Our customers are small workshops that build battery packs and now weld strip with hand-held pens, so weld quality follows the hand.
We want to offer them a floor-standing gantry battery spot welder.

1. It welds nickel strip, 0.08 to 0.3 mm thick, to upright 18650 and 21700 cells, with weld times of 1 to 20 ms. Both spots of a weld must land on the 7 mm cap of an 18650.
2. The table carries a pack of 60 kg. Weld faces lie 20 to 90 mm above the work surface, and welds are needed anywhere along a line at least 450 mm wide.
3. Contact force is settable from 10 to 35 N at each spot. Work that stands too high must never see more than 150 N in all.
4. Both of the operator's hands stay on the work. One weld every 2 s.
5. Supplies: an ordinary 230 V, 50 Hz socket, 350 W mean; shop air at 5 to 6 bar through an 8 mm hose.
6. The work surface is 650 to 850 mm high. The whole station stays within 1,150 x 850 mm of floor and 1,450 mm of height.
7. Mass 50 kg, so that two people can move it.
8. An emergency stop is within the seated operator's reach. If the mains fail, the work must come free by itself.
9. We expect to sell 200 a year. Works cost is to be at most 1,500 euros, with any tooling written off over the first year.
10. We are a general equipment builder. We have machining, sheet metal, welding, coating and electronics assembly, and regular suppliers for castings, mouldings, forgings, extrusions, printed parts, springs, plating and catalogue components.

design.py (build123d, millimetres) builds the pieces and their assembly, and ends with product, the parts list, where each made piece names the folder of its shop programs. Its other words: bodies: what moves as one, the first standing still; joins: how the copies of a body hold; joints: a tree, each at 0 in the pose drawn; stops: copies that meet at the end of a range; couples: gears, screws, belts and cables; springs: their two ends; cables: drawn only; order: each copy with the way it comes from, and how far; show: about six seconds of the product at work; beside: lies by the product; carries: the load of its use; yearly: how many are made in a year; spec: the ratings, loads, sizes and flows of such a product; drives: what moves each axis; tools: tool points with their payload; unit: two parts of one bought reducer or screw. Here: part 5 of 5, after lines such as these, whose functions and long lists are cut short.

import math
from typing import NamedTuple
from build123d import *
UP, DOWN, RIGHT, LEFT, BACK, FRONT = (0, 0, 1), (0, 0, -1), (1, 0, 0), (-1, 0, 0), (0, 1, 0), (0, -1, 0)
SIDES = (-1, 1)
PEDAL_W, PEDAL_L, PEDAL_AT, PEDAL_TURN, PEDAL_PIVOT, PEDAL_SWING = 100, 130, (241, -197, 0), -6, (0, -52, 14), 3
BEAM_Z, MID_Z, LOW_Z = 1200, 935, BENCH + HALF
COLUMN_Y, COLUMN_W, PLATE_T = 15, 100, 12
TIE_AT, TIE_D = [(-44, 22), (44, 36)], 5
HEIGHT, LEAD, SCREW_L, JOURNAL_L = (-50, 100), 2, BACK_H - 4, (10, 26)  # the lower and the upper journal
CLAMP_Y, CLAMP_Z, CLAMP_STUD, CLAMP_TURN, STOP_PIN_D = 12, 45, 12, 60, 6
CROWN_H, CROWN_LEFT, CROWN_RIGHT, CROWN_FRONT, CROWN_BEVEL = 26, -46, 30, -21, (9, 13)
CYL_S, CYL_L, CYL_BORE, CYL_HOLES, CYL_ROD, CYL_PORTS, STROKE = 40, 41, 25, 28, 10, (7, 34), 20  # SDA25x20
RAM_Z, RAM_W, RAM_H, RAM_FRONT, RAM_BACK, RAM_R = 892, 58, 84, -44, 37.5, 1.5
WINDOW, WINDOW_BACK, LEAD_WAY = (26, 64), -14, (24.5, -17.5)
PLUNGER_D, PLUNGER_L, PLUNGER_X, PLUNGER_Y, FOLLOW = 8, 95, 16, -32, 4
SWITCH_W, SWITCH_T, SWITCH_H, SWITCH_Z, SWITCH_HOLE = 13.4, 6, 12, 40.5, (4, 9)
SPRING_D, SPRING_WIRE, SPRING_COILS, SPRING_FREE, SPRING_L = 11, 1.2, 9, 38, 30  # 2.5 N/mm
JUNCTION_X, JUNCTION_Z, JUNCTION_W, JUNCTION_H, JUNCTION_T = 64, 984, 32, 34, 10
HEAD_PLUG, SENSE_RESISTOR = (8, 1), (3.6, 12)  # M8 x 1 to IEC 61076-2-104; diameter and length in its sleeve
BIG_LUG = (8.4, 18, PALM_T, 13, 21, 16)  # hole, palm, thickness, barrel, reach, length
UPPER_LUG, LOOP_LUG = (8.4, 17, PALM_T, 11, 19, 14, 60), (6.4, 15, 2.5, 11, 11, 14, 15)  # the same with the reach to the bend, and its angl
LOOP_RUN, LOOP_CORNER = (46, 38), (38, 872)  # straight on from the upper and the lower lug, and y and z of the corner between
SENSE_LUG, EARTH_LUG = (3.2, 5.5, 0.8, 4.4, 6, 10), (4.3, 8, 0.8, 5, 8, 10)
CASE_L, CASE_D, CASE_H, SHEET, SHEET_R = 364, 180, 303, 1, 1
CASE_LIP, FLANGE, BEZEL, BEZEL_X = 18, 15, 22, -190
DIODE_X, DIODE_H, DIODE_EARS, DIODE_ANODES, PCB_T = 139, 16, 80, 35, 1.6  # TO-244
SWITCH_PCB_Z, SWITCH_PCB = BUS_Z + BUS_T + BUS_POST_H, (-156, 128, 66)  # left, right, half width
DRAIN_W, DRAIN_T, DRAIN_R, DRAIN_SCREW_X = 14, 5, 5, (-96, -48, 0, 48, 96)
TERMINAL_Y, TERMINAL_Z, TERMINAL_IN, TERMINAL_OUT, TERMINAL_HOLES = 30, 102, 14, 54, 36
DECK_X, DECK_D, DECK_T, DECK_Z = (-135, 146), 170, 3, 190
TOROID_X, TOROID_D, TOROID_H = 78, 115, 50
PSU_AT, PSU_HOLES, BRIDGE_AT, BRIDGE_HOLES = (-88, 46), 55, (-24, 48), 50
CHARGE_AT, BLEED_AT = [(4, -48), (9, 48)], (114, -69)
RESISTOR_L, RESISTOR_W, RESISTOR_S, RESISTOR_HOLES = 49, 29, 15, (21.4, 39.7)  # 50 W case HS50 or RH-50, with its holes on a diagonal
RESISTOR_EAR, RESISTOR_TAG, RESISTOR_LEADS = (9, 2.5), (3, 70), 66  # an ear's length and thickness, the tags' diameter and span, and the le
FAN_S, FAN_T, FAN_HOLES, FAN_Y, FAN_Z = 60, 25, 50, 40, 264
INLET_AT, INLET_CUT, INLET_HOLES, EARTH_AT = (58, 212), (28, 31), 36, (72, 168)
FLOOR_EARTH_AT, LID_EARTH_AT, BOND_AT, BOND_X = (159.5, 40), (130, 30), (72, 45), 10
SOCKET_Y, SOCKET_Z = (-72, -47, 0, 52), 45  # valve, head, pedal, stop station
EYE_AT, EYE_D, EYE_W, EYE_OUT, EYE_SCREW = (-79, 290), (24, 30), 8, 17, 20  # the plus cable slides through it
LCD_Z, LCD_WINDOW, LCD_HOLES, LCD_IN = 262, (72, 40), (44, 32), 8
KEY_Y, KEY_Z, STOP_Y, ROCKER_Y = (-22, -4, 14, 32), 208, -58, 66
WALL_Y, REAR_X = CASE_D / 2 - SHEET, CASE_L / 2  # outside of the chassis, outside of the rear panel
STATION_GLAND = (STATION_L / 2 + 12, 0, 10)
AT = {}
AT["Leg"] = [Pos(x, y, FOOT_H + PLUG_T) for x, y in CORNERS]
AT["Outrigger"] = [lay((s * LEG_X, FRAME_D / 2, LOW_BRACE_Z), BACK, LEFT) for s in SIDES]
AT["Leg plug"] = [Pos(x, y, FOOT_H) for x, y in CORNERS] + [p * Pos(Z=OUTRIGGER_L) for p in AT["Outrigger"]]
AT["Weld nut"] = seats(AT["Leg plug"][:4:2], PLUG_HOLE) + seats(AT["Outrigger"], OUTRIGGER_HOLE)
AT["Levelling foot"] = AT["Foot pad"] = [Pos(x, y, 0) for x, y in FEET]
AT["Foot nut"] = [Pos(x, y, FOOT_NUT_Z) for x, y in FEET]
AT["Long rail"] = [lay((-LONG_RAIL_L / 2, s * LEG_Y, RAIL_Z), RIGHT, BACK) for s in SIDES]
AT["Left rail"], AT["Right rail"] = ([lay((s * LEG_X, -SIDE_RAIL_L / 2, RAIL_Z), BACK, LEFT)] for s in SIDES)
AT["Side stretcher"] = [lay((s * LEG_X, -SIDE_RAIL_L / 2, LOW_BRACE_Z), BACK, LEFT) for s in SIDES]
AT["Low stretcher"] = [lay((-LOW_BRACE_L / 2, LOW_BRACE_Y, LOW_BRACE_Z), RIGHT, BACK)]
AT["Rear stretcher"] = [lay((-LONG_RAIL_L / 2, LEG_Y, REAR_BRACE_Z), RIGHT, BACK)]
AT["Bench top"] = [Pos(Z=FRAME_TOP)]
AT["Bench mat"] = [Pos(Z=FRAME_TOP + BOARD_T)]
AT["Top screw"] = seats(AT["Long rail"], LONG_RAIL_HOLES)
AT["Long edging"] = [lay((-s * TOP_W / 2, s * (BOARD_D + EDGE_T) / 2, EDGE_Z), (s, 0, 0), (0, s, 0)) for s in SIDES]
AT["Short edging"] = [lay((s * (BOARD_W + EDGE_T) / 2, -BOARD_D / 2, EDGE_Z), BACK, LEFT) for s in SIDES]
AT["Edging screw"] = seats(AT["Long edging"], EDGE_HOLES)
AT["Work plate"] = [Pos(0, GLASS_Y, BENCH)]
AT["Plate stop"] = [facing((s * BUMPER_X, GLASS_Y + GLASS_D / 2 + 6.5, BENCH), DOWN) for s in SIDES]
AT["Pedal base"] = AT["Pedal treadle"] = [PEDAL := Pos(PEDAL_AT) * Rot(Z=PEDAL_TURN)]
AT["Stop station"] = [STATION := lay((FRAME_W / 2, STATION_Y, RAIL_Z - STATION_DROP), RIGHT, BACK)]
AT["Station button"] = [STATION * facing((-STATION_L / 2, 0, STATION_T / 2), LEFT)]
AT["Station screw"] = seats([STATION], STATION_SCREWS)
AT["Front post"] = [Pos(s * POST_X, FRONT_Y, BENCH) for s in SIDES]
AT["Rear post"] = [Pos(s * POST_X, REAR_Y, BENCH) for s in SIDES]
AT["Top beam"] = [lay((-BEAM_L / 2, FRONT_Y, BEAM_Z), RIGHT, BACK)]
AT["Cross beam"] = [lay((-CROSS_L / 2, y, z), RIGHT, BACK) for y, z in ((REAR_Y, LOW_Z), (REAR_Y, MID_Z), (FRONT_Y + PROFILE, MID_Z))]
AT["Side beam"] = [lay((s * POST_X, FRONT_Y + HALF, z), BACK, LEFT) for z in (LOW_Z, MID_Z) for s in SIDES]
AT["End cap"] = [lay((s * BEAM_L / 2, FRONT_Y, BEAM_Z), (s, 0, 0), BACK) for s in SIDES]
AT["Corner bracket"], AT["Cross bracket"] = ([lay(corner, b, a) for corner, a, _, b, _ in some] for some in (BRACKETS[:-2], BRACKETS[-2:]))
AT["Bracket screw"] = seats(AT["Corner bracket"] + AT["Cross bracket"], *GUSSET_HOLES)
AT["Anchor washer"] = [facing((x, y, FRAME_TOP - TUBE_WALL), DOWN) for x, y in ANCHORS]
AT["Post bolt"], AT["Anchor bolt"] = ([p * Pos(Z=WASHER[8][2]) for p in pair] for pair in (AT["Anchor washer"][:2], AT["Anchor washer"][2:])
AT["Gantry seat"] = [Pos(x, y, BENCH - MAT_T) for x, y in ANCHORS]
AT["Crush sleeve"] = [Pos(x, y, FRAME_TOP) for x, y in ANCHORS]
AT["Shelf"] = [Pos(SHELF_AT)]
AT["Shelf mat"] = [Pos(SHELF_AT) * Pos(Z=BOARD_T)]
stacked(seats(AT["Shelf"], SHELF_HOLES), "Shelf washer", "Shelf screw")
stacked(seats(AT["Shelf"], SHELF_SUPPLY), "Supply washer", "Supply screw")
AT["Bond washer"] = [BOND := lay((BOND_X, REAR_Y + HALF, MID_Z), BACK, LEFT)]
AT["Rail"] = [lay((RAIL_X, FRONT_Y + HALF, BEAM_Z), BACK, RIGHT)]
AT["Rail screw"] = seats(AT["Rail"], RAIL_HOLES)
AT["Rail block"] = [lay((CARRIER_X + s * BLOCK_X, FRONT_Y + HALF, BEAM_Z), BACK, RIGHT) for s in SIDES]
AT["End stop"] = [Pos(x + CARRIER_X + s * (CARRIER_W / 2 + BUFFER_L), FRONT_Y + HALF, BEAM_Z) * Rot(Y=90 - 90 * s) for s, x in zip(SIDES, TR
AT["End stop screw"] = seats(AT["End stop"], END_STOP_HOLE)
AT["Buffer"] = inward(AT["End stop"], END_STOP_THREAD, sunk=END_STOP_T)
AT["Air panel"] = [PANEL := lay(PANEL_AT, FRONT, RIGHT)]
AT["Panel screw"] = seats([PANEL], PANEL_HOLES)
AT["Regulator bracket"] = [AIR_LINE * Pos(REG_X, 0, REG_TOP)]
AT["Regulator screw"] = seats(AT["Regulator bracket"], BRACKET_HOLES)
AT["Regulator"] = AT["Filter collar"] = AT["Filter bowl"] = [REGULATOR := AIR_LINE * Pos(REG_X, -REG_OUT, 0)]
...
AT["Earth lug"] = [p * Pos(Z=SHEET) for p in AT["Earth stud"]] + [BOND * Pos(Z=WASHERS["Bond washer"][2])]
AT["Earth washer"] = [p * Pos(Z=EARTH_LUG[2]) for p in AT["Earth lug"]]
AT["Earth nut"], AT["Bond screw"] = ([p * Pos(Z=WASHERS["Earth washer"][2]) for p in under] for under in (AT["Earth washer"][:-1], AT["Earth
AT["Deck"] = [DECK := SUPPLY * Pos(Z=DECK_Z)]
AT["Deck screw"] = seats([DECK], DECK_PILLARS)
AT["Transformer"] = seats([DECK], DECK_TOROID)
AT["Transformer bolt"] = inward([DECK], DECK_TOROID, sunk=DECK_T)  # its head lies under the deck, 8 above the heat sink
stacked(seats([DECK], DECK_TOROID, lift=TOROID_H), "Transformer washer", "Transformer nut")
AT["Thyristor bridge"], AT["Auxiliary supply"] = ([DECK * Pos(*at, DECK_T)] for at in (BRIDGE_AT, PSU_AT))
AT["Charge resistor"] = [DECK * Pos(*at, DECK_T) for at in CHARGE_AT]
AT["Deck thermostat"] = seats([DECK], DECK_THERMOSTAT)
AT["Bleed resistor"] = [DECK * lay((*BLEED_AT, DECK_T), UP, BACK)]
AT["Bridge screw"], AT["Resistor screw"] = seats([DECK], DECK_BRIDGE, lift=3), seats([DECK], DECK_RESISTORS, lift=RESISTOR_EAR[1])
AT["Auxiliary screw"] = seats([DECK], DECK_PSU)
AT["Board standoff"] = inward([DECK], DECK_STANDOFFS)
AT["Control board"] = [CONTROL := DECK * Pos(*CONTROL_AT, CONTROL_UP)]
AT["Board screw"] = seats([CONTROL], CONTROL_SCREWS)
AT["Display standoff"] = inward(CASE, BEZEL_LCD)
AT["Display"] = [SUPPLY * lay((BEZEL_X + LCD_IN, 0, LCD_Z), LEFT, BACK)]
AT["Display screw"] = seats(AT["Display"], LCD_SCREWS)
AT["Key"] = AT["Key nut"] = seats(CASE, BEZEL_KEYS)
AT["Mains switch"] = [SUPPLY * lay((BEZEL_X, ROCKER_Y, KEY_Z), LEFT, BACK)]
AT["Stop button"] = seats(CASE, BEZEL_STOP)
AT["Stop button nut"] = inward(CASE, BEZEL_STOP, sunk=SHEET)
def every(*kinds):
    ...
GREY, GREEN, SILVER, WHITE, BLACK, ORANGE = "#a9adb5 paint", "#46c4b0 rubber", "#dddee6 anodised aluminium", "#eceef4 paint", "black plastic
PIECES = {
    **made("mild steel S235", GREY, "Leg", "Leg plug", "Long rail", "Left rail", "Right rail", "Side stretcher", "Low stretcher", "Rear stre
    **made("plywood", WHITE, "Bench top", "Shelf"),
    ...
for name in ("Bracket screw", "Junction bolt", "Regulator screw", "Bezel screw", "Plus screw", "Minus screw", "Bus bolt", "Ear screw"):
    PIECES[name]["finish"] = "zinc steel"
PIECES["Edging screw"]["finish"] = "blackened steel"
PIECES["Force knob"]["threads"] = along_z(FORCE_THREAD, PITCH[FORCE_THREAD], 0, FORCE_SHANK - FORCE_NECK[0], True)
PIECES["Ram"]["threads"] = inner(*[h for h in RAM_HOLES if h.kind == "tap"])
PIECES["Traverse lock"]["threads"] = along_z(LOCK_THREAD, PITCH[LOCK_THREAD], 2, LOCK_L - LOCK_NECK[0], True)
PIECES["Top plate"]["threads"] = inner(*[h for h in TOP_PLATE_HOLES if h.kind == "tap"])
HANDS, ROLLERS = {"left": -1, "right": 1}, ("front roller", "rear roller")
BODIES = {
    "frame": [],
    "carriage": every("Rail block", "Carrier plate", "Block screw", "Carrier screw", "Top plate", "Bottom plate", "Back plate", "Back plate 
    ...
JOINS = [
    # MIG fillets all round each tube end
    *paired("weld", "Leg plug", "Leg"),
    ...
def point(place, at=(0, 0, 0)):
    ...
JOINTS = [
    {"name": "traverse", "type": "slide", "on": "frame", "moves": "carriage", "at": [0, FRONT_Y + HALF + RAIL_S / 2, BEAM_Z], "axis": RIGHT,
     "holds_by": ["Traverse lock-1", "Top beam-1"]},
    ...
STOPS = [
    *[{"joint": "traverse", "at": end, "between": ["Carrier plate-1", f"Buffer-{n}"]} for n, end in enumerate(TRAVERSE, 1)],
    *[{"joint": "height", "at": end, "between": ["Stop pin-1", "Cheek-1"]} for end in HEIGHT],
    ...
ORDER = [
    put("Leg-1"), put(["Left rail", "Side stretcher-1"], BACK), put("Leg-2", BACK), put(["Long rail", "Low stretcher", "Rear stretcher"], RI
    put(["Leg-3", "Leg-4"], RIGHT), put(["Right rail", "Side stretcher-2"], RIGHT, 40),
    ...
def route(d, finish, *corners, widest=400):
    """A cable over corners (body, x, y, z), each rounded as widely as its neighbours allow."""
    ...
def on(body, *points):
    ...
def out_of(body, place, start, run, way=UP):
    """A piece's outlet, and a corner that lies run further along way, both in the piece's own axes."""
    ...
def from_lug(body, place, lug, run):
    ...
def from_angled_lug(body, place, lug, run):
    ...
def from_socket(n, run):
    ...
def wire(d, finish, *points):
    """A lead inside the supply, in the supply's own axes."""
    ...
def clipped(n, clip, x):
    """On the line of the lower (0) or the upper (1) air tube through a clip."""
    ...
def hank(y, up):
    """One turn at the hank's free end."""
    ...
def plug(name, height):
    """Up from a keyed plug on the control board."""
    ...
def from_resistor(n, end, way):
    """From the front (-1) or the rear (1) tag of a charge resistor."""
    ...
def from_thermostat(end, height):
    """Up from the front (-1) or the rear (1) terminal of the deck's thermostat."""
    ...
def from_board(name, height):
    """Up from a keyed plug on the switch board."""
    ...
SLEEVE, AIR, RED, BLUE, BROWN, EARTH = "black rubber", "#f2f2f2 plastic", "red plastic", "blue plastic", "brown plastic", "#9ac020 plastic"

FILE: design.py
DECK_TOP, SOCKET_X, PLUG_REACH = DECK_Z + DECK_T, REAR_X - 8, CROWN_LEFT - 34
TAG_Z = DECK_TOP + RESISTOR_S / 2
# Rails:
#   230 V, 1.5 A: inlet and fuse, mains switch, then the 24 V unit and, through the bezel stop button's first contact, the transformer. Earth goes to a stud on each of the four panels, and on to the gantry.
#   22 V AC, 14 A: transformer, thyristor bridge, both charge resistors in series, 20 A fuse, bank. A floating 5 V converter feeds both gates while the bank is low, whatever its voltage.
#     The resistors hold the first peak to 56 A; the bank fills in 3 s, and in 1 s after a weld. At 253 V mains the crest stays under the cans' 35 V.
#     The thermostats on the deck and on the drain bar lie in series; while either is open, the supply neither charges nor welds.
#   Bank, 24 V and 1.2 F: plus bus, coil, plus terminal, left needle, work, right needle, minus terminal, drain bar, 24 MOSFETs, posts, minus bus.
#     Chopped at 20 kHz it gives 5,000 A for 2 ms or 2,000 A for 20 ms. A comparator ends each cycle at the set current, 5,500 A at most, and a timer ends the weld at 26 ms, both without the processor.
#     At turn-off each MOSFET's current passes to its own diode and capacitor, which hold the drain to 51 V, and on to the freewheel diode across the bars.
#     A shorted MOSFET shows on the sense leads before the needles land, and the head then stays up. When the gate driver's 12 V is gone, the bleed resistor takes the bank under 5 V in 20 s.
#   24 V, 1 A: control board, both fans, both firing switches; through the bezel's stop button and the stop station in series, the valve, the thyristors' converter and the 12 V for the gate driver.
#     The valve is on only while the pedal is down.
#   5 V, 0.1 A: processor, amplifiers, display. Inputs: keys, pedal, thermostats, coil, bank voltage, and by the head lead the firing switches and both sense leads. Each lead from the bank has its fuse or resistor at the bank's end.
CABLES = [
    # weld cables, 50 mm2 in braided sleeves; the slack for the whole traverse hangs behind the supply, and the plus cable slides through its eye, clear of the case
    route(20, SLEEVE, *from_lug("frame", AT["Terminal lug"][0], BIG_LUG, 65), *on("frame", (-14, 352, 992), (-215, 352, 935), (-215, 352, 1150), (-14, 352, 1215), (-14, 275, 1282)),
          *on("frame", *[point(EYE, (x, 0, EYE_OUT)) for x in (24, -26)]), *on("carriage", (-31, 105, 1282), (-31, 50, 1282), (-92, -8, 1205)), *from_lug("slider", AT["Junction feed lug"][0], BIG_LUG, 92)[::-1]),
    route(20, SLEEVE, *from_lug("frame", AT["Terminal lug"][1], BIG_LUG, 72), *on("frame", (40, 425, 985), (40, 425, 1220), (108, 240, 1247), (108, 185, 1247)), *on("carriage", (108, 100, 1247), (108, -12, 1247)),
          *from_lug("slider", AT["Junction feed lug"][1], BIG_LUG, 90)[::-1]),
    # the loops that follow the stroke, 35 mm2: each bows back beside the column in one bend, which stays over 3.5 diameters in radius
    *[route(12, SLEEVE, *from_angled_lug("slider", AT["Junction loop lug"][n], UPPER_LUG, LOOP_RUN[0]), (f"{hand} plunger", s * JUNCTION_X, *LOOP_CORNER),
            *from_angled_lug(f"{hand} plunger", AT["Holder lug"][n], LOOP_LUG, LOOP_RUN[1])[::-1]) for n, (hand, s) in enumerate(HANDS.items())],
    # air: compressor hose, tied down the left post; regulator to valve
    route(8, AIR, *out_of("frame", AT["Hose fitting"][0], (0, 0, 15), 40), *on("frame", (-464, 48, 1128), (-455, 104, 1112), (-455, 104, 800), (-464, 330, 790)), widest=30),
    route(8, AIR, *out_of("frame", AT["Hose fitting"][1], (0, 0, 15), 13), *out_of("frame", AT["Hose fitting"][2], (0, 0, 15), 13)[::-1]),
    # valve to both throttles: clipped behind the column's path, over the beam and along the case; the loop behind the column, 750 long, gives the traverse
    *[route(6, AIR, *out_of("frame", AT["Tube fitting"][n], (0, 0, 15), 13.5), clipped(n, 0, 14 * n - 22), clipped(n, 0, 42 + 4 * n), clipped(n, 1, -32 - 9 * n), clipped(n, 2, 30 + 9 * n),
            *on("frame", (9 * n - 30, 150, 1205), (9 * n - 30, 150, 980 + 9 * n), (30 - 9 * n, 150, 980 + 9 * n), (30 - 9 * n, 150, 1243 + 7 * n), (84 + 7 * n, 146, 1243 + 7 * n)),
            *on("carriage", (84 + 7 * n, 100, 1238.2 + 5 * n), (84 + 7 * n, -18, 1226)), *on("slider", (64 + 7 * n, -52, 1105), (33 + 3 * n, -88 - 10 * n, 1046 - 6 * n)),
            *out_of("slider", AT["Throttle"][1 - n], (17, 0, 11), 23 + 10 * n, RIGHT)[::-1], widest=30) for n in (0, 1)],
    # valve, head, pedal and stop leads; the head lead's spare length hangs in a hank
    route(4, SLEEVE, *out_of("frame", VALVE, (35, 0, -97), 12, DOWN), *on("frame", (-208, 64, 1050), (-80, 75, 1000), (8, 125, 1000)), *from_socket(0, 22)[::-1]),
    route(4, SLEEVE, *from_socket(1, 16), *on("frame", (40, 188, 1090), *hank(188, 0), (36, 182, 1106), (20, 178, 1072), (70, 176, 1076), *hank(176, 5), (118, 166, 1068),
          (110, 164, 1160), (126, 164, 1243)), *on("carriage", (126, 100, 1243), (126, -6, 1234), (96, -50, 1120)), *out_of("slider", AT["Head plug"][1], (0, 0, 22), 16)[::-1]),
    route(5, "#45484e rubber", *out_of("frame", PEDAL, (0, 72, 6), 25, BACK), *on("frame", (316, 25, 3), (330, 200, 3), (400, 335, 3), (412, 312, 70), (412, 312, 200), (435, 316, 740), (430, 318, 980), (300, 270, 980), (60, 235, 980)),
          *from_socket(2, 40)[::-1], widest=30),
    route(4, SLEEVE, *out_of("frame", STATION, STATION_GLAND, 30, RIGHT), *on("frame", (453, 60, 712), (453, 316, 712), (440, 316, 760), (438, 322, 980), (300, 292, 980), (80, 287, 980)), *from_socket(3, 60)[::-1], widest=30),
    # the firing switches lie in series, and both sense leads join them in the ram's window; one lead takes all to the left plug, which is wired through the cylinder block to the right one
    route(3.5, AIR, *out_of("ram", AT["Firing switch"][0], (-6, -3.5, SWITCH_H), 3), *on("ram", *[point(RAM, (-LEAD_WAY[0], LEAD_WAY[1], z)) for z in (WINDOW[1] - 2, RAM_H + 16)]),
          *on("slider", (-58, -72, 1000), (PLUG_REACH - 6, -60, 1014)), *out_of("slider", AT["Head plug"][0], (0, 0, 22), 16)[::-1], widest=20),
    *[route(1.6, BLACK, *out_of(f"{hand} plunger", AT["Sense resistor"][n], (0, 0, SENSE_RESISTOR[1]), 8), *on("ram", (s * 22, -112, 940), (s * 27, -98, 984),
            *[point(RAM, (s * LEAD_WAY[0], LEAD_WAY[1] - 1.8, z)) for z in (RAM_H + 7, WINDOW[1] - 2)]), *out_of("ram", AT["Firing switch"][n], (s * 6, -5, SWITCH_H), 3)[::-1], widest=8)
      for n, (hand, s) in enumerate(HANDS.items())],
    route(3, BLACK, *on("ram", *[point(p, (-s * SWITCH_W / 2, -3, 9)) for s, p in zip(SIDES, AT["Firing switch"])])),
    route(4, BLACK, *on("slider", *[point(p, (0, 0, -7)) for p in AT["Head plug"]])),
    # the ties that gather both loops to the head, the plus cable and the right bundle to the top plate, and the hose to the post
    route(2, AIR, *on("slider", *[(s * x, y, 912) for s in SIDES for x, y in ((40, -112), (JUNCTION_X, -18), (JUNCTION_X, 31))[::s]]), widest=12),
    route(2, BLACK, *on("carriage", *[(TIE_AT[0][0], COLUMN_Y + TIE_AT[0][1], z) for z in (1224, 1244)], (-32, 24, 1252), (-46, 12, 1271), (-68, 30, 1271), (-57, 44, 1249), (-45, 38, 1242)), widest=11),
    route(2, BLACK, *on("carriage", *[(x, COLUMN_Y + TIE_AT[1][1], z) for x, z in ((TIE_AT[1][0], 1230), (TIE_AT[1][0], 1242), (84, 1244), (110, 1262), (133, 1240), (131, 1216), (TIE_AT[1][0], 1212), (TIE_AT[1][0], 1227))]), widest=11),
    *[route(2, BLACK, *on("frame", *[(x, y, z) for x, y in ((-474, 57.5), (-407.5, 57.5), (-407.5, 102.5), (-461, 112), (-461, 96), (-452, 61))]), widest=6) for z in (1092, 832)],
    # the gantry's earth bond
    route(3, EARTH, *from_lug("frame", AT["Earth lug"][4], EARTH_LUG, 14), *on("frame", (-44, 318, 985), (-44, 318, MID_Z)), *from_lug("frame", AT["Earth lug"][5], EARTH_LUG, 14)[::-1], widest=12),
    # mains, inside the supply
    wire(5, BROWN, (160, 64, 216), (120, 64, 216), (100, 79, 216), (-135, 79, 216), (-152, ROCKER_Y, KEY_Z), (-172.9, ROCKER_Y, KEY_Z)),
    wire(3, EARTH, (160, 52, 204), (150, 52, 204), (150, 52, 180), (166, 40, EARTH_AT[1]), (178.5, 44, EARTH_AT[1]), (178.5, EARTH_AT[0] - 18, EARTH_AT[1])),
    wire(3, EARTH, (160, 58, 204), (151, 58, 204), (151, 62, 178), (-110, 66, EARTH_AT[1]), (-167, 66, EARTH_AT[1]), (-167, 40, EARTH_AT[1]), (-186.5, 40, EARTH_AT[1]), (-186.5, EARTH_AT[0] - 18, EARTH_AT[1])),
    wire(3, EARTH, (160, 47, 200), (150, 46, 200), (148, 46, 181), (157, 52, 150), (159, 62, 40), (159, 4, 26), (FLOOR_EARTH_AT[0], 4, 3.5), (FLOOR_EARTH_AT[0], FLOOR_EARTH_AT[1] - 18, 3.5)),
    wire(3, EARTH, (160, 47, 208), (146, 47, 208), (146, 30, 250), (130, 30, 284), (130, -8, 280), (LID_EARTH_AT[0], -8, CASE_H - 3.5), (LID_EARTH_AT[0], LID_EARTH_AT[1] - 18, CASE_H - 3.5)),
    wire(4, BROWN, (-172.9, ROCKER_Y - 3, KEY_Z), (-158, ROCKER_Y - 3, KEY_Z), (-142, 52, KEY_Z), (-127, 52, KEY_Z)),
    wire(4, BROWN, (-172.9, ROCKER_Y + 3, KEY_Z), (-158, ROCKER_Y + 3, KEY_Z), (-158, 66, 178), (-140, STOP_Y, 178), (-139, STOP_Y, KEY_Z - 5), (-152, STOP_Y, KEY_Z - 5)),
    wire(4, BROWN, (-152, STOP_Y - 5, KEY_Z + 4), (-138, STOP_Y - 5, KEY_Z + 4), (-130, -80, 232), (50, -80, 232), (TOROID_X - 20, -TOROID_D / 2 + 3.4, 232)),
    # charger and bank
    wire(4.5, RED, (TOROID_X - TOROID_D / 2, 0, 232), (BRIDGE_AT[0] + 8, 18, 240), (BRIDGE_AT[0] + 8, 40, 240), (BRIDGE_AT[0] + 8, 40, DECK_TOP + 22)),
    wire(4.5, RED, (-12, 58, DECK_TOP + 22), (-12, 58, 230), (30, 58, 230), *from_resistor(1, 1, RIGHT)[::-1]),
    wire(4.5, RED, *from_resistor(1, -1, UP), *from_resistor(0, 1, UP)[::-1]),
    wire(4.5, RED, *from_board("charger", 243), (-24, 44, 243), (25, -50, 243), *from_resistor(0, -1, RIGHT)[::-1]),
    wire(4.5, BLUE, *[(x, y - 7, z) for x, y, z in from_board("charger", 234)], (-28, 48, 234), (-28, 48, DECK_TOP + 22)),
    *[wire(3, RED, *from_board("bleed", 172), (-144, -80, 182), (-144, -82, 240), (x, -82, 240), (x, -82, TAG_Z), (x, BLEED_AT[1] - RESISTOR_TAG[0] / 2, TAG_Z))
      for x in (BLEED_AT[0] + s * RESISTOR_LEADS / 2 for s in SIDES)],
    # control board
    wire(3, RED, *plug("supply", 228), (-114, 30, 228), (-114, 32, DECK_TOP + 28)),
    wire(3, RED, *plug("stop", KEY_Z + 22), (-143, STOP_Y + 5, KEY_Z + 22), (-142, STOP_Y + 5, KEY_Z + 2), (-152, STOP_Y + 5, KEY_Z + 2)),
    *[wire(2, BLACK, *plug("keys", 222), (-155, y, 222), (-160, y, KEY_Z), (-170.9, y, KEY_Z)) for y in KEY_Y],
    wire(3, BLACK, *plug("display", LCD_Z), (BEZEL_X + LCD_IN + PCB_T, -11, LCD_Z)),
    wire(3, BLACK, *plug("charger", 226), (-28, 34, 226), (-28, 36, DECK_TOP + 22)),
    wire(3, BLACK, *plug("gate", 240), (-148, -36, 240), (-148, -30, 190), *from_board("gate", 172)[::-1]),
    wire(3, BLACK, *plug("front fan", 268), (120, -66, 268), (REAR_X - SHEET - FAN_T, -FAN_Y - 29, FAN_Z + 12)),
    wire(3, BLACK, *plug("rear fan", 274), (120, 66, 274), (REAR_X - SHEET - FAN_T, FAN_Y + 29, FAN_Z + 12)),
    wire(3, BLACK, *plug("valve", 218), (-30, -76, 218), (158, -76, 218), (158, SOCKET_Y[0], SOCKET_Z), (SOCKET_X, SOCKET_Y[0], SOCKET_Z)),
    wire(4, BLACK, *plug("head", 224), (0, -74, 224), (157, -68, 224), (157, -52, 150), (157, SOCKET_Y[1], SOCKET_Z), (SOCKET_X, SOCKET_Y[1], SOCKET_Z)),
    wire(3, BLACK, *plug("coil", 256), (151, -36, 256), (151, -36, 180), (173, -TERMINAL_Y - 8, 155), (173, -TERMINAL_Y - 8, TERMINAL_Z + 11.5)),
    wire(3, BLACK, *plug("pedal", 260), (151, -10, 260), (151, -10, 180), (159, -12, 160), (159, SOCKET_Y[2], SOCKET_Z), (SOCKET_X, SOCKET_Y[2], SOCKET_Z)),
    wire(3, BLACK, *plug("station", 250), (0, -62, 250), (151, -22, 250), (151, -22, 186), (156, -20, 178), (157, 12, 176), (157, 12, 90), (164, SOCKET_Y[3], 70), (164, SOCKET_Y[3], SOCKET_Z), (SOCKET_X, SOCKET_Y[3], SOCKET_Z)),
    wire(3, BLACK, *plug("thermostat", 218), *from_thermostat(-1, 218)[::-1]),
    wire(3, BLACK, *from_thermostat(1, 264), (151, 4, 264), (151, 4, 186), (DIODE_X, 0, 176), (DIODE_X, 0, SWITCH_PCB_Z + PCB_T + DRAIN_T + 11)),
]


def weld(early=3):
    """Pedal down: the needles land on a cell, early mm before the stroke ends, and compress their springs, then lift. The cell is left out"""
    follow = min(early, FOLLOW)
    return [{"move": {"pedal": PEDAL_SWING, "stroke": STROKE - early}, "seconds": 0.25}, {"move": {"stroke": STROKE - early + follow, "left plunger": follow, "right plunger": follow}, "seconds": 0.15},
            *[{"move": {"stroke": STROKE - back, "relief": early - follow - back}, "seconds": 0.1} for back in (0, early - follow) if early > follow],
            {"move": {"pedal": 0, "stroke": 0, "left plunger": 0, "right plunger": 0}, "seconds": 0.3}]


SHOW = [{"move": {"traverse lock": 180, "height lock": CLAMP_TURN}, "seconds": 0.4}, {"move": {"height": 70}, "seconds": 0.8}, {"move": {"traverse": -150}, "seconds": 0.6}, {"move": {"height": 10}, "seconds": 0.7},
        {"move": {"height lock": 0}, "seconds": 0.2}, *weld(), {"move": {"traverse": -130}, "seconds": 0.25}, *weld(), {"move": {"traverse": 300}, "seconds": 1}, *weld(8), {"move": {"traverse": 0}, "seconds": 0.7}]

product = {
    "name": "Gantry battery spot welder",
    "yearly": 200,
    "pieces": PIECES,
    "bodies": BODIES,
    "joins": JOINS,
    "joints": JOINTS,
    "stops": STOPS,
    "couples": [{"follows": "height screw", "drive": "height", "ratio": 360 / LEAD, "between": ["Lead screw-1", "Lead nut-1"], "unit": True}],
    "springs": [{"copy": f"Force spring-{n}", "from": [f"{hand} plunger", point(p)], "to": [f"{hand} knob", point(p, (0, 0, SPRING_L))]} for n, (hand, p) in enumerate(zip(HANDS, AT["Force spring"]), 1)]
    + [{"copy": "Relief spring-1", "from": ["ram", point(AT["Relief spring"][0])], "to": ["piston", point(AT["Relief washer"][0])]}],
    "drives": [{"joint": "stroke", "by": ["Cylinder body-1", "Cylinder rod-1"], "rated": 245, "peak": 294, "speed": 150}],  # bore 25 at 0.5 and 0.6 MPa, going down; going up it gives 206 and 247 N
    "tools": [{"on": f"Needle-{n}", "at": point(p), "payload_kg": 0} for n, p in enumerate(AT["Needle"], 1)],
    "cables": CABLES,
    "order": ORDER,
    "beside": every("Pedal base", "Pedal treadle"),
    "carries": [{"on": ["Work plate-1"], "newtons": 600}],  # a 60 kg pack
    "show": SHOW,
    "spec": {"size": [None, None, 1296], "grams": 50000, "volts": 230, "watts": 350,
             "flows": [{"of": "air", "bar": 6, "in": point(a, (0, 0, 12)), "out": point(b, (0, 0, 12)), "bore": 4}
                       for a, b in ((AT["Hose fitting"][0], AT["Hose fitting"][1]), (AT["Hose fitting"][2], AT["Tube fitting"][1]))]},
}
